Print shops that make hardcover books one at a time now wrap the covers by hand and staple the pages on a separate machine.
They ask us for one tabletop hardcover case maker with a built-in stapler.

1. We expect to sell 200 a year, at a middle price. Sound, plain work matters more than looks.
2. In use, opened up and being reloaded, it must fit on a bench 1250 mm wide and 750 mm deep. It may weigh 25 kg at most.
3. It takes printed self-adhesive sheets up to 500 x 350 mm, laid glue side up. The sheet must lie still with nothing clamped over the glue. The operator must be able to release it with both hands on the cover, which should then slide off easily.
4. The printed marks face down, and must still be visible along the whole spine.
5. It must place spine strips 6 to 40 mm wide and two boards, with a 10 mm hinge groove, within 0.5 mm, on each side. Grooves of 8 to 16 mm must be possible later. Whatever does the placing must clear the table afterwards and not fall on hands.
6. It must fold and press the flaps on edges up to 500 mm long and 2 to 5 mm thick, paper included.
7. It must staple page blocks up to 18 mm thick with 23-series staples: 13 mm crown, 0.7 x 0.55 mm wire, legs 8 to 24 mm. It holds at least 100. Our thickest blocks need 500 N on the staple; the hand should give no more than 200 N.
8. A hand leaning with 80 N anywhere on the work surface must do no harm.
9. It runs on 230 V through a standard detachable cord (IEC 60320 C13).

The maker is a sheet-metal shop with a small machine room. Moulds cannot be paid for at this volume, and one fitter builds each machine.

**Design reasoning**

**What the work asks for**

The operator does four jobs in turn: hold and align a sheet, place three pieces on wet glue, fold the flaps, and staple the pages. Only the stapler sees real force. I size it for 600 N at the staple, a fifth above the brief. Elsewhere the loads are hands: 80 N leaning on the table and a light push on the boards. Accuracy matters most at the hinge groove.

**Where the stapler goes**

The table is 746 mm wide and 574 mm deep, with the folder across its front. A stapler behind it, pointing forward, would add its 332 mm base and bring the depth to about 980 mm. Standing beside the table and pointing at it, with 190 mm to draw out its feed unit, it would need about 1286 mm of width. Turned forward there it would fit, but the pages would have no table under them. So I let it into the left edge. Its base lies flush with the top, so that large sheets can pass over it, and its lever points inward over the table. The machine is then 931 mm wide.

**Holding a sheet by air**

Clamps would cover the glue, so the sheet is held from below through some 480 holes of 2 mm. With every hole open at 180 Pa, air passes at about 17 m/s, and 0.6 x 17 m/s x 1500 mm² is roughly 15 L/s. That is far beyond a small vacuum pump but easy for a 120 mm fan. Two 24 V fans sit back to back on the same bolts. One sucks; a foot switch changes over a relay, and the other blows so that the cover floats. The idle fan stands in the other's air and costs some pressure.

The chamber is a steel pan, drawn up against foam strip by four screws. It carries fans, supply and relay board, and comes off from below for service.

**Seeing the marks**

A 60 x 460 mm opal acrylic window, lit from below, shows the marks through the paper. Its rim rests on the steel ledges of the light channel, so that the foam tape only seals it. At 100 N in the middle of the 65 mm span, bending is 100 x 65 / 4 = 1625 N mm. Over a strip 65 mm wide and 3.7 mm thick under the engraved line, that gives 11 MPa. Close to the side, 100 N x 3 mm on the 2 mm rim gives 300 x 6 / (65 x 2²) = 7 MPa. Acrylic breaks at about 70 MPa, so it carries both well. The window has 1.2 mm of room in its length; 30 °C of warming uses about 1 mm.

**Placing spine and boards**

Fixed templates would mean 35 of them for spines from 6 to 40 mm in 1 mm steps. Instead, two steel fingers slide on an aluminium rail, and the spine strip goes between them. Each finger is 4 mm thick and carries a 6 mm spacer on its outer side, so the groove is 10 mm at any spine width. The spacer sits on two pins and a magnet, and others can replace it.

Each slider has two 4 mm pins, 100 mm apart, in the rail's slot. Left as extruded, at 4.2 mm, the slot would let a finger turn by 0.2 / 100, or 0.3 mm at its tip 152 mm away. Extruding alone cannot hold a closer fit, so the slot is extruded 3.6 mm wide and then milled to between 4.02 and 4.05 mm. With at most 0.05 mm of play, the tip moves by 0.08 mm.

The rail hinges at the rear. Lowered, it rests on a 2 mm ledge, and the fingers are set 1 mm above the table with a shim. The model only paints them; a non-stick coat to keep glue off is still to be specified. Raised, it stops at 95°. Friction washers hold it anywhere between: with a friction coefficient of 0.4, two pivots x 0.4 x 300 N x 6.1 mm give 1.5 N m. I estimate the rail's weight at 0.8 N m. A gas spring would suit only part of the swing and take more room.

**Folding edges of different thickness**

A fixed gap wide enough for 5 mm would leave a 2 mm edge loose by 3 mm. So the edge is pushed down between the table's front face and a rubber-covered roller on two sprung arms. The roller gives way from 0.8 to 6.4 mm; the housing's mouth, at 6 mm, is the real limit. The rubber is 674 mm long. The arms are acetal, and the steel roller tube turns directly in them. Two screws, reached through holes in the housing, set the spring force.

**Driving the staple**

Staples resting on a floor would put their crowns at heights 16 mm apart. Here they hang by their crowns on a rail, so all legs from 8 to 24 mm feed alike. The lever first swings the magazine down onto the pages, then pushes the ram through 26 mm.

The driver must be thinner than one 0.55 mm staple, so it is 0.5 mm spring steel. With a free tip, its 29.5 mm below the ram would buckle at about 80 N. Held between the nose plate and the spring seat's lip, the 27 mm span carries about 800 N, and it shortens as the ram descends. The exit is 0.85 mm wide and passes one staple, not two.

The push pin is 66.5 mm from the lever's pivot and the palm about 213 mm, a ratio of 3.2 with the lever level. A longer lever would ease the hand but reach further over the table.

**Making 200 a year**

- Shell, pan, channels, brackets and walls are cut, bent and powder coated. The shell and stapler base are turret punched: one has hundreds of holes, the other needs a recess and dimples formed. Threads come from clinch nuts and weld studs, since 1.5 mm sheet is too thin to tap.
- Grip, stapler shells, spacers and feed gate are printed in nylon, because moulds are ruled out.
- Ram, spring seat and hinge block are milled, with inside corners rounded for the cutter.
- The anvil is milled soft, then hardened and polished.
- Rail, tubes and rods are sawn to length and drilled where needed. The rail's section needs an extrusion die of its own, which costs far less than a mould. Its slot is milled after anodising, which would narrow it.
- Fans, supply, switch, inlet, magnets and fasteners are bought.

**Order of assembly**

Studs and nuts go into the shell, then window, light channel and foam from below. The pan is fitted out on the bench, wired and drawn up. The spine guide follows, then tray, roller and housing of the folder. The stapler is built separately, ending with its feed unit, and screwed into its cradle. Walls and sheet guides go on last, held by magnets.

**Check against the brief**

1. Volume: met in the choice of processes. Price: not costed.
2. Bench: met. It takes 1121 mm with the feed unit drawn out, and 670 mm of depth with the rail raised. Mass: met, 22.4 kg.
3. Hold and release: to be tested. About 270 holes lie under the largest sheet. At the fan's full 260 Pa their own area gives only 0.2 N, so the hold depends on suction spreading under the sheet.
4. Marks: the window covers the full 350 mm; visibility through dark prints is to be tested.
5. Spine widths: met, from closed to well past 40 mm. Groove: drawn at 4 + 6 = 10 mm beside the spacers, but not yet shown to stay within 0.5 mm; print, coating, plate thickness and the strip's play between the fingers must be added up before release. About 250 mm further along the spine, the pins' play in a 4.2 mm slot would turn the strip out by 0.002 x 250 = 0.5 mm, and leave nothing for print and coating. The milled slot fits the pins within 0.05 mm and cuts the error to 0.05 / 100 x 250 = 0.13 mm; the far end is still to be tested. Other widths need spacers of 4 to 12 mm, which are not supplied. Clearing the table: met, as the raised rail and fingers stand over 70 mm behind the line for the sheet's edge. Staying up: met by calculation, and friction is to be tested.
6. Folding: thickness met, 6 mm; length met, 674 mm. Pressure is to be tested.
7. Block: met, with a 28 mm throat and 6 mm of leg left to curl at 18 mm. Load: met, 92 / 0.55 = 167 staples. Hand force: 500 / 3.2 = 156 N, or about 170 N with the springs, so it should meet 200 N; friction is to be tested. The price is a long lever swing of 47°. At 600 N the hand needs about 200 N.
8. Leaning: met for the acrylic. The light channel's 0.8 mm ledges under it are to be tested, and so is the give of the steel top, which spans about 200 mm between rib and side.
9. Mains: met, with a C14 inlet and 24 V beyond the supply.

design.py (build123d, millimetres) builds the pieces and their assembly, and ends with product, the parts list, where each made piece names the folder of its shop programs. Its other words: bodies: what moves as one, the first standing still; joins: how the copies of a body hold; joints: a tree, each at 0 in the pose drawn; holds_by: the pair that keeps a setting, or hand, or load; stops: copies that meet at the end of a range; loops: pins that close a linkage; followers: pushed along until they touch; springs: their two ends; cables: drawn only; order: each copy with the way it comes from, and how far; show: about six seconds of the product at work; carries: the load of its use; yearly: how many are made in a year; spec: the ratings, loads, sizes and flows of such a product; tolerances: datums, sizes and fits that matter, by piece. Part 1 of 3:

FILE: design.py
"""Tabletop hardcover case maker: suction and light table, spine guide, edge folder and stapler."""
from functools import cache
from math import asin, atan2, cos, degrees, hypot, radians, sin, tan

from build123d import *


PRESS, SMALL_PRESS = 0.03, 0.02  # holes for m6 dowel pins are reamed so much under size

# Table: origin on the floor under the middle of the front face
HALF, DEPTH, TOP, SKIN, CORNER_GAP = 373, 574, 120, 1.5, 0.5
UNDER = TOP - SKIN
SIDE = [(0, 16), (102, 16), (121, 37), (466, 37), (DEPTH, 73)]  # lower edge of the sides
AIR_D, AIR_X, AIR_Y, AIR_PITCH, COLUMNS, ROWS = 2, 57.5, 77, 23.5, 13, 18
FINE_PITCH, FINE_COUNT = 19, 8  # closer holes for small covers
TOP_SLOTS, TOP_SLOT_Y = [(-213, 30), (-AIR_X, 11), (AIR_X, 11)], 400
TOP_HOLES = [(-357, 21), (-357, 452)]
SIDE_HOLES, SIDE_NUTS = [(136, 74), (508, 57)], [(319, 74), (347, 80), (423, 80)]  # the nuts take side tables and other modules
SIDE_NOTCH = ((519, 528), (50, 61))
WINDOW_W, WINDOW_L, WINDOW_Y, WINDOW_R, WINDOW_T, WINDOW_LAP = 60, 460, 257, 6, 4, 5
TAPE_T = 0.5
LINE_W, LINE_DEPTH, SCALE_Y, TICK_PITCH = 1.5, 0.3, 476, 5
POCKET_W, POCKET_END, STAPLER_Y = 82, -207, 243
LEDGE_Y, LEDGE_T = 500, 2
SWITCH_AT = (27, 71)
INLET_AT, JACK_AT, SHELL_EARTH = (42, 75), (14, 75), (-310, 85)  # for a mains cord and a foot switch
SWITCH_HOLE, SWITCH_KEY = 20.2, (2.2, 11.1)
CLIPS_X, CLIP_AT = (-250, 0, 250), (6.5, 108)  # keep the mains leads off the board

# Air pan and electrics bay
PAN_GAP = 4.5  # the pan passes the nuts in the shell's walls, and comes off from below for service
PAN_HALF, PAN_Z, PAN_T, PAN_FRONT, PAN_REAR, PAN_TOP, LIP = HALF - SKIN - PAN_GAP, 50, 1, 60, 508, 114.5, 10
FLOOR, GASKET_W, GASKET_T = PAN_Z + PAN_T, 10, 6
LINER = 0.8  # ribs, bulkhead and light channel
RIB_X, CHANNEL_HALF, CHANNEL_Z, CHANNEL_LEDGE, CHANNEL_FLANGE, JOGGLE = 169, 31.5, 96, 36, 52, 30
CHANNEL_STUDS, STUD_L = [(s * 46.5, WINDOW_Y + k * 140) for s in (1, -1) for k in (-1.5, -0.5, 0.5, 1.5)], 8
RIB_ENDS = (PAN_FRONT + LINER, PAN_REAR - PAN_T)
PILLARS, PILLAR_D, LOOSE_HOLE, WASHER_T = [(s * 347, y) for y in (120, 446) for s in (1, -1)], 12, 5.5, 0.8
LEGS, LEG_D, FOOT_T = [(s * x, y) for x, y in ((354, 92), (305, 489)) for s in (1, -1)], 20, 3
LEG_PLATE_T, LEG_PLATE_AT = 2, [(s * (PAN_HALF - 2), y) for y in (PAN_FRONT - 2, PAN_REAR) for s in (1, -1)]
FAN_AT, FAN_SIZE, FAN_T, FAN_PITCH = (255, 280), 120, 25, 105  # 120 mm fan frame
SUPPLY_AT, SUPPLY_PITCH, PAN_EARTH = (220, 31), 152, (-310, 35)
BOARD_AT, BOARD_SIZE, BOARD_PITCH, BOARD_T, BOARD_LIFT = (50, 31), (90, 46), (80, 36), 1.6, 8
BOARD_PLUGS = {"supply": (38, 0), "blow": (16, 15), "suction": (0, 15), "light": (-16, 15), "pedal": (-38, 0)}
GROMMET_AT = (220, 96)
CRADLE_HALF, CRADLE_REAR, CRADLE_STEP = 43.5, -541, 100
DOUBLER = (36, 80, 4)

# Edge folder
HOOD_HALF, HOOD_FRONT, HOOD_TOP, HOOD_LOW, HOOD_R, HOOD_T, MOUTH = 371, -74, 106, 23.5, 20, 1.2, 6
TRAY_Z, TRAY_HALF = 21, HOOD_HALF - HOOD_T - 0.4
TRAY_SCREWS, TRAY_SCREW_Z = (-325, 0, 325), 37
HOOD_SCREWS, HOOD_SCREW_Z = (-60, -14), 31
ADJUST_X, ADJUST_Z = 346, 60
ROLLER_D, TUBE_D, TUBE_WALL, NIP, ROLLER_Z = 28, 20, 2, 0.8, 85
ROD_D, SLEEVE_D, SLEEVE_WALL = 8, 12, 1.5
ARM_W, ARM_FACE, ARM_TOE, ARM_SWING, NIP_SPRING = 16, -10, 26, 6, 20
ARM_BORES = (ROD_D + 0.2, TUBE_D + 0.3, 8)  # for the rod, the roller and the adjusting screw
ROLLER_AT = (-NIP - ROLLER_D / 2 - HOOD_SCREWS[1], ROLLER_Z - HOOD_SCREW_Z)
ROLLER_HALF, COVER_HALF, ROD_HALF = ADJUST_X + ARM_W / 2 + 2, ADJUST_X - ARM_W / 2 - 1, HOOD_HALF - HOOD_T
SPACER_HALF, SLEEVE_L = ADJUST_X - ARM_W / 2 - 0.5, TRAY_HALF - SKIN - ADJUST_X - ARM_W / 2 - 0.6

# Spine guide: origin on the pivot, y out along the fingers, z up from the table when lowered
PIVOT_Y, PIVOT_Z, RAISED = 534, 105, 95
RAIL_HALF, RAIL_REAR, RAIL_WALL, RAIL_EDGE, RAIL_TOP, SLOT_Y, SLOT_LIP = 371.5, 19, 47, 75, 31, 33, 2.5
SLOT_W = 4.05  # extruded 3.6 wide, then milled to 4.02-4.05 to fit the sliders' pins
RAIL_LOW = TOP + LEDGE_T - PIVOT_Z
STRIP_T, STRIP_PROUD, STRIP_SCREW = 3, 1.5, (365, 68)
FRICTION_T, DISC_H = 0.8, 0.85  # friction washer, and the disc spring as set to 300 N from a free height of 1
BRACKET_T, BRACKET_X, BRACKET_IN, BRACKET_SCREWS, THUMB_RISE = 2, HALF + FRICTION_T, 318, (330, 356), 8
SPINE, FINGER_T, GROOVE, BLOCK_T, SLIDER_T = 9, 4, 10, 4, 4
PIVOT_D, BUSH_BORE, BUSH_FLANGE, BUSH_NECK = 8, 4.2, (13, 2), BRACKET_T + FRICTION_T + SKIN - 0.5  # the neck ends inside the shell's wall
BUSH_D, BAR_W, BAR_T, SQUARE_NUT_T = PIVOT_D - 0.05, 7, 4, 3.2
FINGER_LOW = TOP + 1 - PIVOT_Z  # set on a 1 mm shim before the finger screws are tightened
FINGER_SCREWS, SPACER_Y, SPACER_Z, PEG_PITCH = [(101, 37), (86, 33)], 129, 21.5, 22
SLIDER_X, SLIDER_FOOT, SLIDER_PINS, SLIDER_KNOB = SPINE / 2 + FINGER_T + BLOCK_T, 122, (15, 115), 35

# Magnetic accessories
GUIDES_AT, GUIDE_SIZE, GUIDE_MAGNET = [(303, 363), (303, 266)], (58, 35, 10), 15
TAB_W, TAB_T, TAB_KNEE, TAB_RISE, TAB_L = 52, 1.5, 28, 32, 35
WALL_T, WALL_Z, WALL_H, WALL_GAP, FRONT_WALL, REAR_WALL, MAGNET_T = 2, 125.5, 59, 55, 250, 215, 3
WALL_MAGNETS, WALL_MAGNET = [(28, 107), (160, 107), (92, 72)], (20, 5)  # from the bent end, and height

# Stapler: origin on the table top at the staple line, x toward the nose; the magazine is empty
STAPLE_X = -370
BASE_HALF, BASE_REAR, BASE_NOSE, BASE_SKIRT, PLATE = 40, -170, 162, -19, 3
POSTS, DIMPLE_D, DIMPLE_H = (149, -152), 11, 4
CRADLE_FLOOR = FLOOR + SKIN - TOP
ANVIL_X, ANVIL_SIZE, ANVIL_T, ANVIL_SCREWS = 3, (28, 37), 2.9, [(6.5, -8), (6.5, 8)]
ANVIL_SINK, ANVIL_LAND, ANVIL_RAMP = 1, 0.7, 20  # its ramps start below the base's top, so that sheets ride up
ANVIL_TOP, ANVIL_RECESS = ANVIL_T - ANVIL_SINK, (ANVIL_SIZE[0] + 1, ANVIL_SIZE[1] + 1, 2.5)
CURL_R, CURL_DEPTH, CURL_X, CURL_Y = 3, 1.5, -1.1, (2.9, 4.7)  # takes legs that land up to 0.8 off, on thick and thin stacks
STOP_X, STOP_SCREWS, STOP_SLOT = -23, (-6.5, 6.5), (-71, -21)
TRACK, MAG_T, MAG_R, MAG_LOW, MAG_REAR, HEAD_TOP = 13.5, 1.5, 0.8, 30, -162, 97  # track for 23-series staples: 13 mm crown, wire 0.7 x 0.55
STAPLE_L, STROKE, EXIT, LIP_GAP = 24, 26, 0.85, 0.7  # takes legs of 8 to 24; the exit passes one staple, not two
TRACK_Z, MAG_HALF = MAG_LOW + MAG_T, TRACK / 2 + MAG_T
CORE_T, CORE_HALF, CORE_TOP, CORE_EARS = 1, 5.7, TRACK_Z + STAPLE_L, 48  # fits between the staple's legs
CROWN = CORE_TOP + 1
NOSE_T, NOSE_HALF, NOSE_LOW, NOSE_SCREW = 2, MAG_HALF + 0.1, CROWN - STROKE, (-17, 63)
HEAD_HALF, HEAD_REAR, HEAD_FRONT = NOSE_HALF + MAG_T, -23, NOSE_T + MAG_T
COVER_T, COVER_REAR, COVER_NOSE, COVER_LOW = 1, -16, 21, 34.5
HEAD_RIVET, SEAT_RIVETS = (-8.5, 92.5), [(-32, 65), (-37, 91), (-68, 62)]
FLAP_PIVOT, FLAP_TIP, FLAP_STOP, FLAP_WEB, FLAP_SPRING_Z, FLAP_SWING = (6, 50), (-3.8, 34), 48.5, 10, 39.5, 13
FLAP_HALF, FLAP_SLOT = CORE_HALF - 0.3, CORE_HALF - 0.05  # its slots keep it within the rail's width, so that no leg catches on it
SEAT_REAR, SEAT_BACK, SEAT_LIP, SEAT_STEP, SEAT_POST, SEAT_TOP = -75, 68, CROWN + 2.5, 71, 12, 107.5
MAG_PIVOT, LEVER_PIVOT, PIN_D = (-145, 21), (-68, 93), 6
LEVER_T, LEVER_HALF, LEVER_UP, LEVER_LOW, LEVER_TIP, LEVER_END, LEVER_ANGLE, LEVER_LIFT = 2, 17.5, 11, -28, -10, 196, 35, 1
STOP_PIN, STOP_PIN_D = (-103, 48), 5  # the lever's tail lands on these
PUSH_PIN, PUSH_D, PUSH_PLAY = (66.5, -4), 8, 0.1  # right through the lever, so that its ends lie flush outside
PUSH_GROOVE, CLIP_T = (6, 0.8), 0.7  # for DIN 6799 clips inside the lever's walls
GRIP_SCREW, STANDOFF_D, STANDOFF_L = 178, 7.1, 10  # self-clinching standoffs M4
FRAME_HALF, TENONS, TENON_L = LEVER_HALF + 0.8 + PLATE, (-144, -107), 16
RAM_W, RAM_FACE, RAM_LEG, RAM_REAR, RAM_SPRING_X = 13.2, -0.05, -13, -31, -22.5
DRIVER_T, DRIVER_L, DRIVER_SCREW_Z = 0.5, 42, 94.5  # thinner than one staple
PUSH_Z = LEVER_PIVOT[1] + PUSH_PIN[0] * sin(radians(LEVER_ANGLE)) + PUSH_PIN[1] * cos(radians(LEVER_ANGLE))
RAM_TOP, RAM_LOW, RAM_STEP = PUSH_Z - (PUSH_D - PUSH_PLAY) / 2, SEAT_LIP + STROKE + 1, SEAT_STEP + STROKE
RAM_BORE, RAM_BORE_TOP, RAM_SEAT = 10, 120.5, SEAT_STEP - 4
PIN_HEAD, PIN_PLAY, PIN_GRIP, CLIP_GROOVE = (12, 1.5), 0.05, 2 * FRAME_HALF + 0.8, (5, 0.8)  # groove for a DIN 6799 clip
PIN_L = PIN_GRIP + 2.3
HINGE_HALF, HINGE_H, HINGE_FRONT, HINGE_SCREWS, HINGE_DOWELS, DOWEL_L = 18, 16, -96, (-128, -152), (-122, -158), 8
LIFT_X, LIFT_SEAT, LIFT_TOP, LIFT_POCKET, LIFT_MOUTH = -108, SKIN, MAG_LOW - 2, 16, (21, 9)  # the mouth swings clear of the spring
FORK_X, FORK_HALF, FORK_TOP = -92, FRAME_HALF - PLATE - 0.2, 39
PUSHER_T, PUSHER_REAR, FEED_Z, FEED_SEAT, FEED_STOP, INSERT_L = 0.6, -18, 50, -155, -110, 4
PUSHER_HALF, PUSHER_TOP = (size + 0.2 + PUSHER_T for size in (CORE_HALF, CORE_TOP))
FEED_ROD_D, FEED_THREAD, FEED_ROD_L, FEED_HEAD = 3, 6, PUSHER_REAR + PUSHER_T - FEED_SEAT + INSERT_L, (4.5, 1.2)
GATE_WEB, GATE_Z, WING_T, WING_END, BARB, CATCH = 1.5, (38, 54), 2.5, -179, 0.7, ((-149, -143), (42, 52))
SHELL_WALL, SHELL_TOP_SCREW, SHELL_LOW_SCREWS = 2.5, (-109, 80), [(-163, -11), (-104, -11)]
SHELL_TOP_BOSS, SHELL_CREASE = FRAME_HALF - PLATE + STANDOFF_L, 25  # the sides break into the front along a crease
SHELL_ROWS = [  # height, rear, front, half width, corner radius
    (-19, -177, -80, 43.5, 5), (0, -178, -80, 43.5, 6), (20, -173, -92, 40.5, 10), (40, -167, -90, 37, 12), (60, -159, -77, 34, 12),
    (80, -147, -62, 32, 11), (94, -134, -58, 30.5, 11), (103, -119, -59, 28, 11), (108, -101, -63, 23, 11)]
GRIP_WALL, GRIP_RIBS, GRIP_SEAM = 2.5, (141, 166, 193), -8
GRIP_ROWS = [  # along the lever, bottom, top, half width, top radius, bottom radius
    (88, 6, 14.5, 20.5, 6, 1), (101, -2, 13.5, 21, 6, 1.5), (118, -7, 14.5, 22, 8, 2), (141, -12, 17.5, 22.5, 12, 3), (166, -13, 21, 23, 15, 3),
    (196, -13, 21, 23, 16, 3), (223, -10, 14.5, 21.5, 15, 3), (242, -10, 5.5, 18, 10, 3), (254, -12, -4.5, 11, 4, 2)]

# Swings that bring the nose onto the anvil and the ram to the end of its stroke
NOSE = (NOSE_T - MAG_PIVOT[0], NOSE_LOW - MAG_PIVOT[1])
MAG_SWING = degrees(atan2(NOSE[1], NOSE[0]) + asin((MAG_PIVOT[1] - ANVIL_TOP) / hypot(*NOSE)))
PIVOT_RISE = (LEVER_PIVOT[0] - MAG_PIVOT[0]) * sin(radians(MAG_SWING)) + (LEVER_PIVOT[1] - MAG_PIVOT[1]) * cos(radians(MAG_SWING))
LEVER_SWING = LEVER_ANGLE + MAG_SWING + degrees(
    atan2(PUSH_PIN[1], PUSH_PIN[0]) - asin((PUSH_Z - STROKE - MAG_PIVOT[1] - PIVOT_RISE) / hypot(*PUSH_PIN)))

ADD, CUT, KEEP = Mode.ADD, Mode.SUBTRACT, Mode.INTERSECT
ON_FLOOR = (Align.CENTER, Align.CENTER, Align.MIN)
BOTH = (1, -1)


# Features, used inside a BuildPart. Sketches are (y, z) across x, (x, z) across y and (x, y) across z.
def across(axis, at):
    return {"x": Plane.YZ.offset(at), "y": Plane.XZ.offset(-at), "z": Plane.XY.offset(at)}[axis]


def pull(sketch, axis, start, end, mode):
    extrude(sketch.sketch, amount=end - start, dir=[float(axis == a) for a in "xyz"], mode=mode)


def outline(corners):
    """A polygon in the open sketch; a third number rounds that corner."""
    with BuildSketch() as shape:
        Polygon(*[c[:2] for c in corners], align=None)
        for x, y, r in (c for c in corners if len(c) > 2):
            fillet(shape.vertices().sort_by_distance((x, y, 0))[0], r)
    add(shape.sketch)


def prism(axis, start, end, corners, mode=ADD):
    with BuildSketch(across(axis, start)) as sketch:
        outline(corners)
    pull(sketch, axis, start, end, mode)


def block(xs, ys, zs, mode=ADD):
    with Locations(Vector(sum(xs), sum(ys), sum(zs)) / 2):
        Box(*(abs(b - a) for a, b in (xs, ys, zs)), mode=mode)


def rounds(axis, start, end, d, centres=((0, 0),), mode=CUT):
    with BuildSketch(across(axis, start)) as sketch:
        with Locations(*centres):
            Circle(d / 2)
    pull(sketch, axis, start, end, mode)


def slots(axis, start, end, length, width, centres, angle=0):
    with BuildSketch(across(axis, start)) as sketch:
        with Locations(*centres):
            SlotOverall(length, width, rotation=angle)
    pull(sketch, axis, start, end, CUT)


def fold(axis, start, end, path, t, r=None):
    """Bent sheet, t thick on the left of the path, with inside radius r."""
    r, points = r or t, [Vector(p) for p in path]
    left = [Vector(0, 0, 1).cross(b - a).normalized() for a, b in zip(points, points[1:])]
    near, far = [], []
    for p, a, b in zip(points, left[:1] + left, left + left[-1:]):
        q, turn = p + (a + b) * (t / (1 + a.dot(b))), a.cross(b).Z
        near.append((p.X, p.Y, r + t * (turn > 0)) if turn else (p.X, p.Y))
        far.append((q.X, q.Y, r + t * (turn < 0)) if turn else (q.X, q.Y))
    prism(axis, start, end, near + far[::-1])


def spin(corners, mode=ADD):
    """A half section (radius, z) revolved about z."""
    with BuildSketch(Plane.XZ) as sketch:
        outline(corners)
    revolve(sketch.sketch, Axis.Z, mode=mode)


def short_edges(part, t):
    """The edges that run through a sheet's thickness."""
    return part.edges().filter_by(GeomType.LINE).filter_by(lambda e: abs(e.length - t) < 1e-4)


def pattern(centre, pitch):
    return [(centre[0] + i * pitch[0] / 2, centre[1] + j * pitch[1] / 2) for i in BOTH for j in BOTH]


FAN_SCREWS, BOARD_SCREWS = pattern(FAN_AT, (FAN_PITCH, FAN_PITCH)), pattern(BOARD_AT, BOARD_PITCH)
SUPPLY_SCREWS = [(SUPPLY_AT[0] + s * SUPPLY_PITCH / 2, SUPPLY_AT[1]) for s in BOTH]
POST_AT = (STAPLE_X + POSTS[0], STAPLER_Y)
POCKET_Y, CRADLE_Y = ((STAPLER_Y - w, STAPLER_Y + w) for w in (POCKET_W / 2, CRADLE_HALF))


def air_holes():
    last = AIR_Y + (ROWS - 1) * AIR_PITCH
    fine = (FINE_COUNT - 1) * FINE_PITCH
    holes = [(AIR_X + i * AIR_PITCH, AIR_Y + j * AIR_PITCH) for i in range(COLUMNS) for j in range(ROWS)]
    holes = [(x, y) for x, y in holes if x > AIR_X + fine + FINE_PITCH or y < last - fine - FINE_PITCH]
    holes += [(AIR_X + i * FINE_PITCH, last - j * FINE_PITCH) for i in range(FINE_COUNT) for j in range(FINE_COUNT)]
    holes = [(s * x, y) for x, y in holes for s in BOTH if s * x > POCKET_END or abs(y - STAPLER_Y) > POCKET_W / 2]
    return [(x, y) for x, y in holes if not any(abs(x - at) < length / 2 + 3 and abs(y - TOP_SLOT_Y) < 8 for at, length in TOP_SLOTS)]


# Table
def make_table_shell():
    bend = 2 * SKIN
    with BuildPart() as shell:
        fold("y", 0, DEPTH, [(HALF, 0), (HALF, TOP), (-HALF, TOP), (-HALF, 0)], SKIN)
        prism("x", -HALF, HALF, SIDE + [(DEPTH, TOP), (0, TOP)], KEEP)
        for y in ((0, bend), (DEPTH - bend, DEPTH)):
            block((-HALF, HALF), y, (TOP - bend, TOP), CUT)
        ends = [(DEPTH, SIDE[-1][1]), (DEPTH, TOP), (0, TOP), (0, TRAY_Z)]
        fold("x", bend - HALF, HALF - bend, ends, SKIN)
        for y, z in ((0, TRAY_Z), (DEPTH - SKIN, SIDE[-1][1])):  # the end flanges close the corners
            block((SKIN + CORNER_GAP - HALF, HALF - SKIN - CORNER_GAP), (y, y + SKIN), (z, TOP - bend))
        block((-HALF, POCKET_END), POCKET_Y, (TOP - bend, TOP), CUT)
        block((-HALF, bend - HALF), (CRADLE_Y[0] - 1, CRADLE_Y[1] + 1), (0, TOP), CUT)
        with BuildSketch(Plane.XY.offset(UNDER)):
            with Locations((0, WINDOW_Y)):
                RectangleRounded(WINDOW_W, WINDOW_L, WINDOW_R)
            for x, length in TOP_SLOTS:
                with Locations((x, TOP_SLOT_Y)):
                    Rectangle(length, 4)
        extrude(amount=SKIN, mode=CUT)
        rounds("z", UNDER, TOP, 6, TOP_HOLES)
        right, left = (HALF - SKIN, HALF), (-HALF, SKIN - HALF)
        for d, centres in ((4.5, SIDE_HOLES), (5.4, SIDE_NUTS), (PIVOT_D + 0.1, [(PIVOT_Y, PIVOT_Z)])):
            rounds("x", -HALF, HALF, d, centres)
        rounds("x", *right, SWITCH_HOLE, [SWITCH_AT])
        (y, z), (width, reach) = SWITCH_AT, SWITCH_KEY
        block(right, (y, y + reach), (z - width / 2, z + width / 2), CUT)
        for side in (right, left):
            block(side, (418, 435), (95.5, 99.5), CUT)
            block(side, *SIDE_NOTCH, CUT)
            slots("x", *side, 28, 10, [(497, 69)])
        block(left, (INLET_AT[0] - 13.7, INLET_AT[0] + 13.7), (INLET_AT[1] - 15.8, INLET_AT[1] + 15.8), CUT)  # IEC 60320 C14 with fuse
        rounds("x", *left, 8.2, [JACK_AT])
        rounds("y", 0, SKIN, 5.4, [(x, TRAY_SCREW_Z) for x in TRAY_SCREWS])
        rounds("y", 0, SKIN, 6.4, [(s * ADJUST_X, ADJUST_Z) for s in BOTH])
        rounds("y", 0, SKIN, 4, [SHELL_EARTH])
        rounds("z", UNDER, TOP, AIR_D, air_holes())
    return shell.part


def make_light_window():
    with BuildPart() as window:
        with BuildSketch(Plane.XY.offset(-WINDOW_T)):
            RectangleRounded(WINDOW_W + 2 * WINDOW_LAP, WINDOW_L + 2 * WINDOW_LAP, WINDOW_R)
        extrude(amount=WINDOW_T - SKIN - TAPE_T)
        with BuildSketch():
            RectangleRounded(WINDOW_W - 1.2, WINDOW_L - 1.2, WINDOW_R)
        extrude(amount=-SKIN - TAPE_T)
        for (x0, y0), (x1, y1) in window_lines():
            slots("z", -LINE_DEPTH, 0, hypot(x1 - x0, y1 - y0) + LINE_W, LINE_W, [((x0 + x1) / 2, (y0 + y1) / 2)], 90 * (x0 == x1))
    return window.part

def window_lines():
    """The centre line, the line for the sheet's edge and the ticks beside it."""
    y, end = SCALE_Y - WINDOW_Y, WINDOW_L / 2 - 3
    ticks = [((s * 14, y + k * TICK_PITCH), (s * 24, y + k * TICK_PITCH)) for s in BOTH for k in (-2, -1, 1)]
    return [((0, -end), (0, end)), ((-24, y), (24, y)), *ticks]


def make_ledge():
    half = [(364, 0, 2), (364, 46, 2), (337, 46, 2), (337, 34, 1), (0, 34), (0, 5), (325, 5, 1), (325, 0, 2)]
    with BuildPart() as ledge:
        prism("z", 0, LEDGE_T, half)
        mirror(about=Plane.YZ)
    return ledge.part

def make_air_pan():  # four screws draw it up onto the gasket, until it meets the pillars
    bend, front = 2 * PAN_T, SKIN + PAN_GAP + PAN_T
    with BuildPart() as pan:
        fold("y", PAN_FRONT, PAN_REAR - bend, [(LIP - PAN_HALF, PAN_TOP), (-PAN_HALF, PAN_TOP), (-PAN_HALF, PAN_Z),
                                               (PAN_HALF, PAN_Z), (PAN_HALF, PAN_TOP), (PAN_HALF - LIP, PAN_TOP)], PAN_T)
        block((-HALF, HALF), (PAN_FRONT, PAN_FRONT + LIP + 1), (PAN_TOP - bend, PAN_TOP), CUT)
        fold("x", bend - PAN_HALF, PAN_HALF - bend, [(front, PAN_Z - LIP), (front, PAN_Z), (PAN_REAR, PAN_Z),
                                                     (PAN_REAR, PAN_TOP - PAN_T), (PAN_REAR + LIP, PAN_TOP - PAN_T)], PAN_T)
        tall = (PAN_Z + bend, PAN_TOP - bend)  # the walls close the corners
        block((-PAN_HALF, PAN_HALF), (PAN_REAR - PAN_T, PAN_REAR), tall)
        for s in BOTH:
            block((s * PAN_HALF, s * (PAN_HALF - PAN_T)), (PAN_FRONT, PAN_REAR - PAN_T - CORNER_GAP), tall)
        block((-HALF, LIP - PAN_HALF), (CRADLE_Y[0] - 0.3, CRADLE_Y[1] + 0.3), (FLOOR + PAN_T, PAN_TOP), CUT)
        block((-HALF, bend - PAN_HALF), (CRADLE_Y[0] - 0.3, CRADLE_Y[1] + 0.3), (PAN_Z, PAN_TOP), CUT)
        grille = [(11 * i, 11 * j) for i in range(-5, 6) for j in range(-5, 6) if 20 < 11 * hypot(i, j) < 56]
        for d, centres in ((8.2, [(FAN_AT[0] + x, FAN_AT[1] + y) for x, y in grille]), (4.5, LEGS + FAN_SCREWS + [POST_AT]),
                           (LOOSE_HOLE, PILLARS), (5.4, SUPPLY_SCREWS), (4.2, BOARD_SCREWS), (4, [PAN_EARTH])):
            rounds("z", PAN_Z, FLOOR, d, centres)
    return pan.part


def make_bulkhead():  # keeps the electrics out of the air chamber
    half = PAN_HALF - 2 * PAN_T
    with BuildPart() as wall:
        fold("x", -half, half, [(PAN_FRONT + LIP, PAN_TOP), (PAN_FRONT, PAN_TOP), (PAN_FRONT, FLOOR), (PAN_FRONT + 15, FLOOR)], LINER)
        block((CORNER_GAP - half - PAN_T, half + PAN_T - CORNER_GAP), (PAN_FRONT, PAN_FRONT + LINER), (FLOOR + 2 * LINER, PAN_TOP - 2 * LINER))
        block((-CHANNEL_HALF - 0.5, CHANNEL_HALF + 0.5), (PAN_FRONT, PAN_FRONT + LIP), (CHANNEL_Z - 0.5, PAN_TOP), CUT)
        rounds("y", PAN_FRONT, PAN_FRONT + LINER, 10, [GROMMET_AT])
    return wall.part


def make_rib():  # props the top, and takes the stapler's load to bulkhead and rear wall
    half = (RIB_ENDS[1] - RIB_ENDS[0]) / 2
    with BuildPart() as rib:
        fold("y", 17 - half, half - 17, [(-15, 0), (0, 0), (0, UNDER - FLOOR), (-15, UNDER - FLOOR)], LINER)
        block((-LINER, 0), (-half, half), (2 * LINER, PAN_TOP - FLOOR - 3))
        rounds("x", -LINER, 0, 36, [(k * 65, (UNDER - FLOOR) / 2) for k in (-2.5, -1.5, -0.5, 0.5, 1.5, 2.5)])
    return rib.part


def make_leg_plate():  # takes a front or a rear leg's load to the pan's walls
    with BuildPart() as plate:
        prism("z", -LEG_PLATE_T / 2, LEG_PLATE_T / 2, [(0, 0, 3), (110, 0, 3), (110, 25, 3), (35, 75, 3), (0, 75, 3)])
        for d, centres in ((4.5, LEGS[::2]), (LOOSE_HOLE, PILLARS[:1])):
            rounds("z", -LEG_PLATE_T, LEG_PLATE_T, d, [(abs(x - u), abs(y - v)) for (x, y), (u, v) in zip(centres, LEG_PLATE_AT[::2])])
    return plate.part


def make_light_channel():  # its ledges carry the window
    end, z, step = WINDOW_L / 2 + WINDOW_LAP + 2, CHANNEL_Z - UNDER, WINDOW_T - SKIN
    side = [(CHANNEL_HALF, z), (CHANNEL_HALF, -step - LINER), (CHANNEL_LEDGE, -step - LINER),
            (CHANNEL_LEDGE + step / tan(radians(JOGGLE)), -LINER), (CHANNEL_FLANGE, -LINER)]
    with BuildPart() as channel:
        fold("y", -end, end - 2 * LINER, [(-x, z) for x, z in side[::-1]] + side, LINER)
        fold("x", 2 * LINER - CHANNEL_HALF, CHANNEL_HALF - 2 * LINER, [(0, z), (end, z), (end, -0.3)], LINER)
        rounds("z", -LINER, 0, LOOSE_HOLE, [(x, y - WINDOW_Y) for x, y in CHANNEL_STUDS])
    return channel.part


def make_cradle():
    end = -RIB_X
    with BuildPart() as cradle:
        fold("x", CRADLE_REAR, end - 2 * SKIN, [(-CRADLE_HALF, PAN_TOP), (-CRADLE_HALF, FLOOR), (CRADLE_HALF, FLOOR), (CRADLE_HALF, PAN_TOP)], SKIN)
        block((CRADLE_REAR, 4 - HALF), (-CRADLE_HALF, CRADLE_HALF), (CRADLE_STEP, PAN_TOP), CUT)
        fold("y", 2 * SKIN - CRADLE_HALF, CRADLE_HALF - 2 * SKIN, [(end - 20, FLOOR), (end, FLOOR), (end, PAN_TOP)], SKIN)
        tall = (FLOOR + 2 * SKIN, PAN_TOP)  # the walls close the corners
        block((end - SKIN, end), (-CRADLE_HALF, CRADLE_HALF), tall)
        for s in BOTH:
            block((end - 20, end - SKIN - CORNER_GAP), (s * CRADLE_HALF, s * (CRADLE_HALF - SKIN)), tall)
        rounds("z", FLOOR, FLOOR + SKIN, 4.5, [(STAPLE_X + x, 0) for x in POSTS])
    return cradle.part


def make_doubler():  # spreads the rear post's pull to the stapler's legs
    with BuildPart() as plate:
        with BuildSketch():
            RectangleRounded(*DOUBLER[:2], 3)
            Circle(4.5 / 2, mode=CUT)
        extrude(amount=-DOUBLER[2])
    return plate.part


def make_window_tape():  # seals the window, and lets the acrylic grow on the steel
    with BuildPart() as tape:
        with BuildSketch():
            RectangleRounded(WINDOW_W + 2 * WINDOW_LAP, WINDOW_L + 2 * WINDOW_LAP, WINDOW_R)
            RectangleRounded(WINDOW_W, WINDOW_L, WINDOW_R, mode=CUT)
        extrude(amount=-TAPE_T)
    return tape.part


def make_gasket():  # foam strip round the air chamber, squeezed from 6 to 4
    x, front, rear, (near, far), w, end = PAN_HALF, PAN_FRONT, PAN_REAR + LIP, POCKET_Y, GASKET_W, -RIB_X - GASKET_W
    with BuildPart() as gasket:
        prism("z", -GASKET_T, 0, [(-x, front), (x, front), (x, rear), (-x, rear), (-x, far), (end, far), (end, near), (-x, near)])
        prism("z", -GASKET_T, 0, [(w - x, front + w), (x - w, front + w), (x - w, rear - w), (w - x, rear - w), (w - x, far + w),
                                  (end + w, far + w), (end + w, near - w), (w - x, near - w)], CUT)
        block((-CHANNEL_LEDGE - 4, CHANNEL_LEDGE + 4), (front, front + w), (-GASKET_T, 0), CUT)
    return gasket.part


def tapped_bar(d, length, ends):
    """Turned, with an M4 thread in the named ends."""
    r = d / 2
    with BuildPart() as pillar:
        spin([(0, 0), (r - 0.5, 0), (r, 0.5), (r, length - 0.5), (r - 0.5, length), (0, length)])
        for z, way in ((length, -1), (0, 1))[:ends]:
            spin([(0, z), (2, z), (2, z + way * 13), (1.65, z + way * 13), (1.65, z + way * 16), (0, z + way * 17)], CUT)
    return pillar.part


def make_leg():
    return tapped_bar(LEG_D, PAN_Z - LEG_PLATE_T - FOOT_T, 1)


def make_post():  # one carries the stapler's nose, the other holds its rear down
    return tapped_bar(20, -PLATE - DIMPLE_H - CRADLE_FLOOR, 2)


def make_pillar():  # screws onto a stud under the top
    return tapped_bar(PILLAR_D, UNDER - FLOOR, 2)


def make_relay_board():
    with BuildPart() as board:
        Box(*BOARD_SIZE, BOARD_T, align=ON_FLOOR)
        rounds("z", 0, BOARD_T, 3.2, pattern((0, 0), BOARD_PITCH))
    return board.part


# Edge folder
def make_folder_housing():
    half = HOOD_HALF - HOOD_T
    with BuildPart() as hood:
        fold("x", -half, half, [(-MOUTH, HOOD_TOP), (HOOD_FRONT, HOOD_TOP), (HOOD_FRONT, HOOD_LOW)], HOOD_T, HOOD_R - HOOD_T)
        rounds("y", HOOD_FRONT, HOOD_FRONT + HOOD_T, 7, [(s * ADJUST_X, ADJUST_Z) for s in BOTH])
    return hood.part


def make_housing_end():
    with BuildPart() as end:
        prism("x", -HOOD_T / 2, HOOD_T / 2, [(-MOUTH, HOOD_LOW, 1), (-MOUTH, HOOD_TOP), (HOOD_FRONT, HOOD_TOP, HOOD_R), (HOOD_FRONT, HOOD_LOW)])
        slots("x", -HOOD_T, HOOD_T, 8.5, 4.5, [(y, HOOD_SCREW_Z + 2) for y in HOOD_SCREWS], 90)
    return end.part


def make_folder_tray():
    front, rim, bend = HOOD_FRONT + 2, HOOD_SCREW_Z + 9, 2 * SKIN
    with BuildPart() as tray:
        fold("y", front, -bend, [(-TRAY_HALF, rim), (-TRAY_HALF, TRAY_Z), (TRAY_HALF, TRAY_Z), (TRAY_HALF, rim)], SKIN)
        fold("x", bend - TRAY_HALF, TRAY_HALF - bend, [(front, TRAY_Z), (0, TRAY_Z), (0, TRAY_SCREW_Z + 9)], SKIN)
        for d, y in zip((5.4, ROD_D + 0.2), HOOD_SCREWS):  # the arm rod lies in the rear holes
            rounds("x", -HALF, HALF, d, [(y, HOOD_SCREW_Z)])
        rounds("y", -SKIN, 0, 4.5, [(x, TRAY_SCREW_Z) for x in TRAY_SCREWS])
    return tray.part


def make_roller_arm():  # its heel rests on the table's front, its toe ends the swing on the tray
    (y, z), heel = ROLLER_AT, -HOOD_SCREWS[1]
    toe = (TRAY_Z + SKIN - HOOD_SCREW_Z + ARM_TOE * sin(radians(ARM_SWING))) / cos(radians(ARM_SWING))
    with BuildPart() as arm:
        prism("x", -ARM_W / 2, ARM_W / 2, [(-ARM_TOE, toe), (-6, -7), (9, -7, 6), (9, 28, 6), (heel, 35), (heel, 42), (y + 14, z + 14, 13),
                                           (y - 14, z + 14, 13), (y - 14, z - 8, 6), (ARM_FACE, 38, 6), (ARM_FACE, 8, 6), (-ARM_TOE, 0)])
        rounds("x", -ARM_W / 2, ARM_W / 2, ARM_BORES[0])
        rounds("x", -ARM_W / 2, ARM_W / 2, ARM_BORES[1], [ROLLER_AT])
        rounds("y", ARM_FACE, heel, ARM_BORES[2], [(0, ADJUST_Z - HOOD_SCREW_Z)])
    return arm.part


def make_tube(d, bore, length):
    with BuildPart() as tube:
        Cylinder(d / 2, length, align=ON_FLOOR)
        Cylinder(bore / 2, length, align=ON_FLOOR, mode=CUT)
    return tube.part


def make_roller_tube():
    return make_tube(TUBE_D, TUBE_D - 2 * TUBE_WALL, 2 * ROLLER_HALF)


def make_roller_cover():
    return make_tube(ROLLER_D, TUBE_D, 2 * COVER_HALF)


def make_spacer_tube():  # keeps the arms apart
    return make_tube(SLEEVE_D, SLEEVE_D - 2 * SLEEVE_WALL, 2 * SPACER_HALF)


def make_arm_sleeve():
    return make_tube(SLEEVE_D, SLEEVE_D - 2 * SLEEVE_WALL, SLEEVE_L)


def make_arm_rod():
    with BuildPart() as rod:
        Cylinder(ROD_D / 2, 2 * ROD_HALF, align=ON_FLOOR)
        for z, way in ((2 * ROD_HALF, -1), (0, 1)):
            spin([(0, z), (2, z), (2, z + way * 9), (1.65, z + way * 9), (1.65, z + way * 12), (0, z + way * 13)], CUT)
    return rod.part


# Spine guide
def rail_section():
    """A shelf for the boards, their back wall, and a slot for M4 square nuts."""
    step = RAIL_LOW + STRIP_T - STRIP_PROUD
    groove = [(SLOT_W / 2, RAIL_TOP), (SLOT_W / 2, RAIL_TOP - SLOT_LIP), (3.7, RAIL_TOP - SLOT_LIP), (3.7, RAIL_TOP - 7), (2.4, RAIL_TOP - 7), (2.4, RAIL_LOW + 3)]
    with BuildSketch() as section:
        outline([(RAIL_REAR, RAIL_LOW, 1), (RAIL_WALL, RAIL_LOW), (RAIL_WALL, step), (RAIL_EDGE, step), (RAIL_EDGE, step + 3.5, 1),
                 (RAIL_WALL, step + 3.5), (RAIL_WALL, RAIL_TOP, 1), *[(SLOT_Y + y, z) for y, z in groove],
                 *[(SLOT_Y - y, z) for y, z in groove[::-1]], (RAIL_REAR, RAIL_TOP, 1)])
        with Locations(*[(SLOT_Y + s * 9, (RAIL_LOW + RAIL_TOP) / 2) for s in BOTH]):
            RectangleRounded(5, 9, 1, mode=CUT)
    return section.sketch


def make_rail():
    with BuildPart() as rail:
        with BuildSketch(Plane.YZ):
            add(rail_section())
        extrude(amount=RAIL_HALF, both=True)
        rounds("z", RAIL_LOW, RAIL_TOP, 3, [(s * STRIP_SCREW[0], STRIP_SCREW[1]) for s in BOTH])
    return rail.part


def countersink(centres, z, way):
    """For M3 countersunk screws, heads toward way."""
    with Locations(*[Plane((x, y, z), z_dir=(0, 0, way)) for x, y in centres]):
        CounterSinkHole(1.7, 3.4, counter_sink_angle=90)


def make_rail_strip():
    low = RAIL_LOW - STRIP_PROUD
    with BuildPart() as strip:
        prism("z", low, low + STRIP_T, [(-RAIL_HALF, RAIL_WALL + 0.3), (RAIL_HALF, RAIL_WALL + 0.3), (RAIL_HALF, RAIL_EDGE, 3), (-RAIL_HALF, RAIL_EDGE, 3)])
        countersink([(s * STRIP_SCREW[0], STRIP_SCREW[1]) for s in BOTH], low, -1)
    return strip.part


def make_left_bracket():
    out, top = BRACKET_X + BRACKET_T, RAIL_TOP + BRACKET_T
    knee, root = top - 2 * BRACKET_T, (TOP - PIVOT_Z - top * cos(radians(RAISED))) / sin(radians(RAISED))  # the root stops on the table
    with BuildPart() as bracket:
        fold("x", BRACKET_IN, out - 2 * BRACKET_T, [(root, RAIL_TOP), (60, RAIL_TOP), (100, RAIL_TOP + 40 * tan(radians(THUMB_RISE)))], BRACKET_T)
        for side, r in ((0, 39), (-1, 8)):
            fillet(short_edges(bracket, BRACKET_T).filter_by(lambda e: e.center().Y > 99).sort_by(Axis.X)[side], r)
        fold("y", root, 53, [(out, knee - 1), (out, top), (BRACKET_IN, top)], BRACKET_T)
        prism("x", BRACKET_X, out, [(-10, -13, 2), (9, -14, 8), (17, 16, 3), (53, 16, 2), (53, knee), (-14, knee, 2)])
        rounds("x", BRACKET_X, out, PIVOT_D)
        rounds("z", RAIL_TOP, top, 4.5, [(x, SLOT_Y) for x in BRACKET_SCREWS])
    return bracket.part


def make_right_bracket():
    return mirror(make_left_bracket(), Plane.YZ)


def make_pivot_bush():
    bore, r, rim, end = BUSH_BORE / 2, BUSH_D / 2, BUSH_FLANGE[0] / 2, BUSH_NECK + BUSH_FLANGE[1]
    with BuildPart() as bush:
        spin([(bore, 0), (r - 0.2, 0), (r, 0.2), (r, BUSH_NECK), (rim, BUSH_NECK), (rim, end - 0.5), (rim - 0.5, end), (bore, end)])
    return bush.part


def make_left_slider():
    knee, rear, front = RAIL_TOP + 2 * SLIDER_T, RAIL_REAR + 2, RAIL_WALL - 2
    with BuildPart() as slider:
        fold("y", rear, front, [(0, knee + 1), (0, RAIL_TOP), (SLIDER_FOOT, RAIL_TOP)], SLIDER_T)
        prism("x", 0, SLIDER_T, [(rear, knee), (52, knee, 2), (52, 27, 2), (88, 27, 5), (112, 31, 3), (108, 46, 7),
                                 (78, 46, 10), (56, 58, 10), (rear, 58, 5)])
        rounds("x", 0, SLIDER_T, 4.5, FINGER_SCREWS)
        rounds("z", RAIL_TOP, knee, 4.5, [(SLIDER_KNOB, SLOT_Y)])
        rounds("z", RAIL_TOP, knee, 4 - PRESS, [(x, SLOT_Y) for x in SLIDER_PINS])  # two pins in the rail's slot keep it square
    return slider.part


def make_right_slider():
    return mirror(make_left_slider(), Plane.YZ)


def make_slot_bar():  # the thumb screw draws it against the rail's lips, the slider's pin keeps it in line
    with BuildPart() as bar:
        block((SLIDER_PINS[0] - 7, 2 * SLIDER_KNOB - SLIDER_PINS[0]), (-BAR_W / 2, BAR_W / 2), (-BAR_T, 0))
        rounds("z", -BAR_T, 0, 4, [(SLIDER_KNOB, 0)])
        rounds("z", -BAR_T, 0, 4.1, [(SLIDER_PINS[0], 0)])
    return bar.part


PEGS = [(SPACER_Y + s * PEG_PITCH / 2, SPACER_Z) for s in BOTH]


def make_spine_finger():
    with BuildPart() as finger:
        prism("x", -FINGER_T / 2, FINGER_T / 2, [(90, FINGER_LOW, 5), (185, FINGER_LOW, 1), (185, 24, 1), (111, 28, 2), (107, 43, 4), (79, 43, 2), (79, 24, 5)])
        rounds("x", -FINGER_T, FINGER_T, 4, FINGER_SCREWS + PEGS)
    return finger.part


def make_finger_block():
    with BuildPart() as part:
        prism("x", -BLOCK_T / 2, BLOCK_T / 2, [(84, 22, 1), (112, 28, 1), (108, 44, 4), (79, 44, 1), (79, 27, 2)])
        rounds("x", -BLOCK_T, BLOCK_T, 4.5, FINGER_SCREWS)
    return part.part


def make_groove_spacer():
    t = GROOVE - FINGER_T
    with BuildPart() as spacer:
        Box(31, 2 * (SPACER_Z - FINGER_LOW), t, align=ON_FLOOR)
        chamfer(spacer.edges().group_by(Axis.Z)[-1], 0.5)
        rounds("z", -3.5, 0, 3.7, [(s * PEG_PITCH / 2, 0) for s in BOTH], ADD)
        rounds("z", 0, MAGNET_T, 6.2)
    return spacer.part


# Magnetic accessories
def make_guide_block():
    w, d, h = GUIDE_SIZE
    with BuildPart() as part:
        prism("z", 0, h, [(-w / 2, 0, 1.5), (w / 2, 0, 1.5), (w / 2, d, 1.5), (-w / 2, d, 1.5)])
        prism("z", h - 4.5, h, [(-15, -4, 1), (15, -4, 1), (15, 0), (-15, 0)])
        block((-TAB_W / 2 - 0.3, TAB_W / 2 + 0.3), (3.7, d), (h - 1, h), CUT)
        rounds("z", 0, MAGNET_T, 15.3, [(s * GUIDE_MAGNET, d / 2) for s in BOTH])
    return part.part


def make_guide_tab(marks):
    d, low, way = GUIDE_SIZE[1], GUIDE_SIZE[2] - 1, Vector(0, cos(radians(TAB_RISE)), sin(radians(TAB_RISE)))
    knee = Vector(0, d, TAB_KNEE)
    tip = knee + way * TAB_L
    with BuildPart() as tab:
        fold("x", -TAB_W / 2, TAB_W / 2, [(4, low), (d, low), (d, TAB_KNEE), (tip.Y, tip.Z)], TAB_T)
        ends = short_edges(tab, TAB_T).sort_by(Axis.Y)
        fillet(ends[:2] + ends[-2:], 3)
        with BuildSketch(Plane(tip - way * 11, x_dir=(1, 0, 0), z_dir=Vector(1, 0, 0).cross(way))):
            with GridLocations(6, 1, marks, 1):
                SlotOverall(11, 2, rotation=90)
        extrude(amount=TAB_T, mode=CUT)
    return tab.part


def make_wall(length):
    with BuildPart() as wall:
        fold("z", -WALL_H / 2, WALL_H / 2, [(0, -length), (0, 0), (-10, 10)], WALL_T)
        ends = short_edges(wall, WALL_T).group_by(Axis.Y)
        fillet(ends[0] + ends[-1], 3)
        y, low = -WALL_MAGNETS[2][0], WALL_MAGNETS[2][1] - WALL_Z - 12  # a tongue for the low magnet, against tipping
        prism("x", -WALL_T, 0, [(y - 14, 0), (y - 14, low, 10), (y + 14, low, 10), (y + 14, 0)])
    return wall.part

def make_rear_tab():
    return make_guide_tab(1)


def make_front_tab():
    return make_guide_tab(2)


def make_front_wall():
    return make_wall(FRONT_WALL)


def make_rear_wall():
    return mirror(make_wall(REAR_WALL), Plane.XZ)

# Stapler
def make_stapler_base():
    r, leg = DIMPLE_D / 2, SHELL_LOW_SCREWS[0][0] + 25
    with BuildPart() as base:
        fold("x", BASE_REAR, BASE_NOSE, [(BASE_HALF, CRADLE_FLOOR), (BASE_HALF, 0), (-BASE_HALF, 0), (-BASE_HALF, CRADLE_FLOOR)], PLATE)
        block((leg, BASE_NOSE), (-BASE_HALF, BASE_HALF), (CRADLE_FLOOR, BASE_SKIRT), CUT)  # the rear legs stand in the cradle
        for z, mode in ((-PLATE, ADD), (0, CUT)):  # closed dimples for the posts' screws
            with Locations(*[(x, 0, z - DIMPLE_H) for x in POSTS]):
                Cone(r, r + DIMPLE_H, DIMPLE_H, align=ON_FLOOR, mode=mode)
            with BuildSketch(Plane((ANVIL_X, 0, z - ANVIL_SINK))):  # the recess for the anvil
                RectangleRounded(*ANVIL_RECESS)
            extrude(amount=ANVIL_SINK, taper=-45, mode=mode)
        rounds("z", BASE_SKIRT, 0, 4.5, [(x, 0) for x in POSTS])
        rounds("z", -PLATE, 0, 6.6, [(LIFT_X, 0)])
        with Locations(*[(x, s * (FRAME_HALF - PLATE / 2), -PLATE) for x in TENONS for s in BOTH]):
            Box(TENON_L + 0.4, PLATE + 0.4, PLATE, align=ON_FLOOR, mode=CUT)
        rounds("z", BASE_SKIRT, 0, 3, ANVIL_SCREWS)
        slots("z", -PLATE, 0, STOP_SLOT[1] - STOP_SLOT[0], 3.4, [(sum(STOP_SLOT) / 2, y) for y in STOP_SCREWS])
        rounds("y", -BASE_HALF, BASE_HALF, 5.4, SHELL_LOW_SCREWS)
    return base.part


def make_pivot_cheek():  # its tenons are welded into the base
    x, z = LEVER_PIVOT
    with BuildPart() as cheek:
        prism("y", 0, PLATE, [(-156, 0), (FORK_X - 3, 0), (FORK_X - 3, 50, 10), (x + 8, z - 6, 6), (x + 8, z + 9, 7), (-119, 89, 8), (-156, 32, 10)])
        for at in TENONS:
            block((at - TENON_L / 2, at + TENON_L / 2), (0, PLATE), (-PLATE, 0))
        for d, centres in ((PIN_D, [MAG_PIVOT, LEVER_PIVOT]), (STOP_PIN_D - PRESS, [STOP_PIN]), (STANDOFF_D, [SHELL_TOP_SCREW])):
            rounds("y", 0, PLATE, d, centres)
    return cheek.part


def make_magazine_fork():  # its foot fits between the cheeks, and its slot keeps the magazine in line with the anvil
    with BuildPart() as fork:
        fold("y", -FORK_HALF, FORK_HALF, [(LIFT_X - 10, 0), (FORK_X + SKIN, 0), (FORK_X + SKIN, FORK_TOP)], SKIN)
        block((FORK_X, FORK_X + SKIN), (-MAG_HALF - 0.15, MAG_HALF + 0.15), (18, FORK_TOP), CUT)
        rounds("z", 0, LIFT_SEAT, 6.6, [(LIFT_X, 0)])
    return fork.part


def anvil_blank():
    with BuildPart() as blank:
        with BuildSketch(Plane((ANVIL_X, 0, 0))):
            RectangleRounded(*ANVIL_SIZE, 2)
        extrude(amount=ANVIL_T)
    return blank.part


def make_anvil():
    front, half, run = ANVIL_X + ANVIL_SIZE[0] / 2, ANVIL_SIZE[1] / 2, (ANVIL_T - ANVIL_LAND) / tan(radians(ANVIL_RAMP))
    with BuildPart() as anvil:
        add(anvil_blank())
        for axis, edge, way in (("y", front, 1), ("x", half, 1), ("x", -half, -1)):
            prism(axis, -half, half, [(edge, ANVIL_LAND), (edge, ANVIL_T), (edge - way * run, ANVIL_T)], CUT)
        countersink(ANVIL_SCREWS, ANVIL_T, 1)
        for s in BOTH:  # the hollows that curl the staple's legs
            with BuildSketch(Plane((CURL_X, s * sum(CURL_Y) / 2, ANVIL_T - CURL_DEPTH + CURL_R), x_dir=(0, 1, 0), z_dir=(1, 0, 0))):
                SlotCenterToCenter(CURL_Y[1] - CURL_Y[0], 2 * CURL_R)
                Rectangle(20, CURL_R, align=(Align.CENTER, Align.MAX), mode=CUT)
            revolve(axis=Axis((CURL_X, 0, ANVIL_T - CURL_DEPTH + CURL_R), (0, 1, 0)), mode=CUT)
    return anvil.part


def make_paper_stop():
    with BuildPart() as stop:
        fold("x", -8, 8, [(-16, 30), (-16, 0), (16, 0), (16, 30)], SKIN)
        prism("y", -16, 16, [(-8, 0), (8, 0), (8, 30, 2), (2, 30, 2), (-8, 19, 3)], KEEP)
        rounds("y", -16, 16, 4, [(0, 16)])
        rounds("z", 0, SKIN, 3.4, [(0, y) for y in STOP_SCREWS])
    return stop.part


def make_stop_plate():  # the stop's screws draw it up under the base
    with BuildPart() as plate:
        prism("z", -2 * PLATE, -PLATE, [(-6, -12, 2), (6, -12, 2), (6, 12, 2), (-6, 12, 2)])
        rounds("z", -2 * PLATE, -PLATE, 3, [(0, y) for y in STOP_SCREWS])
    return plate.part


def make_magazine():
    x, under_pin = LEVER_PIVOT[0], LEVER_PIVOT[1] - PIN_D / 2  # its walls stop under the lever's pin
    with BuildPart() as magazine:
        fold("x", MAG_REAR, 0, [(-MAG_HALF, HEAD_TOP), (-MAG_HALF, MAG_LOW), (MAG_HALF, MAG_LOW), (MAG_HALF, HEAD_TOP)], MAG_T, MAG_R)
        prism("y", -MAG_HALF, MAG_HALF, [(MAG_REAR, MAG_LOW), (0, MAG_LOW), (0, HEAD_TOP), (-44, HEAD_TOP, 5), (x + 8, under_pin, 5),
                                         (x - 6, under_pin, 3), (x - 14, CROWN, 3), (MAG_REAR, CROWN, 2)], KEEP)
        block((-EXIT - CORE_T - MAG_R, 0), (-MAG_HALF, MAG_HALF), (MAG_LOW, TRACK_Z + MAG_R), CUT)  # lets the staple out
        block(CATCH[0], (-MAG_HALF, MAG_HALF), CATCH[1], CUT)  # for the feed gate's barbs
        rounds("y", -MAG_HALF, MAG_HALF, 3.1, [HEAD_RIVET, NOSE_SCREW, *SEAT_RIVETS])
        for d, centres in ((3.4, HINGE_SCREWS), (3 - SMALL_PRESS, HINGE_DOWELS)):
            rounds("z", MAG_LOW, TRACK_Z, d, [(x, 0) for x in centres])
    return magazine.part


def make_core_rail():  # staples of any length hang on it by their crowns; its end wall backs the driver
    tongue, ears, relief, top = FLAP_SLOT - NOSE_T - 0.3, -EXIT - CORE_T, FLAP_TIP[0] - 4, CORE_TOP - 0.1
    with BuildPart() as rail:
        fold("x", MAG_REAR, 0, [(-CORE_HALF, CORE_TOP), (-CORE_HALF, TRACK_Z), (CORE_HALF, TRACK_Z), (CORE_HALF, CORE_TOP)], CORE_T, MAG_R)
        prism("y", -CORE_HALF, CORE_HALF, [(MAG_REAR, TRACK_Z), (relief, TRACK_Z), (relief, FLAP_TIP[1] + 1), (ears - 0.1, CORE_EARS - 1),
                                           (ears - 0.1, CORE_TOP), (MAG_REAR + 5, CORE_TOP), (MAG_REAR, CORE_TOP - 2)], KEEP)
        fold("y", -tongue, tongue, [(relief, TRACK_Z), (-EXIT, TRACK_Z), (-EXIT, top)], CORE_T, MAG_R)
        block((ears, -EXIT), (0.1 - CORE_HALF, CORE_HALF - 0.1), (CORE_EARS, top))
        rounds("z", TRACK_Z, TRACK_Z + CORE_T, 3.4, [(x, 0) for x in HINGE_SCREWS + HINGE_DOWELS])
    return rail.part


def make_stapler_head():
    with BuildPart() as head:
        fold("z", CROWN, HEAD_TOP, [(HEAD_REAR, -HEAD_HALF), (HEAD_FRONT, -HEAD_HALF), (HEAD_FRONT, HEAD_HALF), (HEAD_REAR, HEAD_HALF)], MAG_T, MAG_R)
        rounds("y", -HEAD_HALF, HEAD_HALF, 3.1, [NOSE_SCREW])
        slots("y", -HEAD_HALF, HEAD_HALF, 2 * (HEAD_RIVET[0] - HEAD_REAR) + 5.6, 5.6, [(HEAD_REAR, HEAD_RIVET[1])])  # passes the rivet's heads
    return head.part


def make_nose_plate():  # closes the track, and guides driver and ram
    with BuildPart() as plate:
        block((0, NOSE_T), (-NOSE_HALF, NOSE_HALF), (NOSE_LOW, CROWN))
        block((0, NOSE_T), (MAG_R - NOSE_HALF, NOSE_HALF - MAG_R), (CROWN, HEAD_TOP))
        slots("x", 0, NOSE_T, 2 * STROKE + 7, 6.4, [(0, DRIVER_SCREW_Z)], 90)  # for the head of the driver's screw
        for s in BOTH:  # for the guide flap, which rests against their ends
            block((0, NOSE_T), (s * FLAP_SLOT, s * (FLAP_SLOT - NOSE_T)), (NOSE_LOW, FLAP_STOP), CUT)
    return plate.part


def spring_pilot(x, way):
    """A tongue cut from the foot of a wall whose face is at x, and bent toward way into the flap spring."""
    back, z = x - way * COVER_T, FLAP_SPRING_Z - COVER_T / 2
    block((x, back), (-2.5, 2.5), (MAG_LOW, FLAP_SPRING_Z + 2), CUT)
    fold("y", -1.5, 1.5, [(back, FLAP_SPRING_Z + 3), (back, z), (x + way * 2.5, z)][::way], COVER_T)
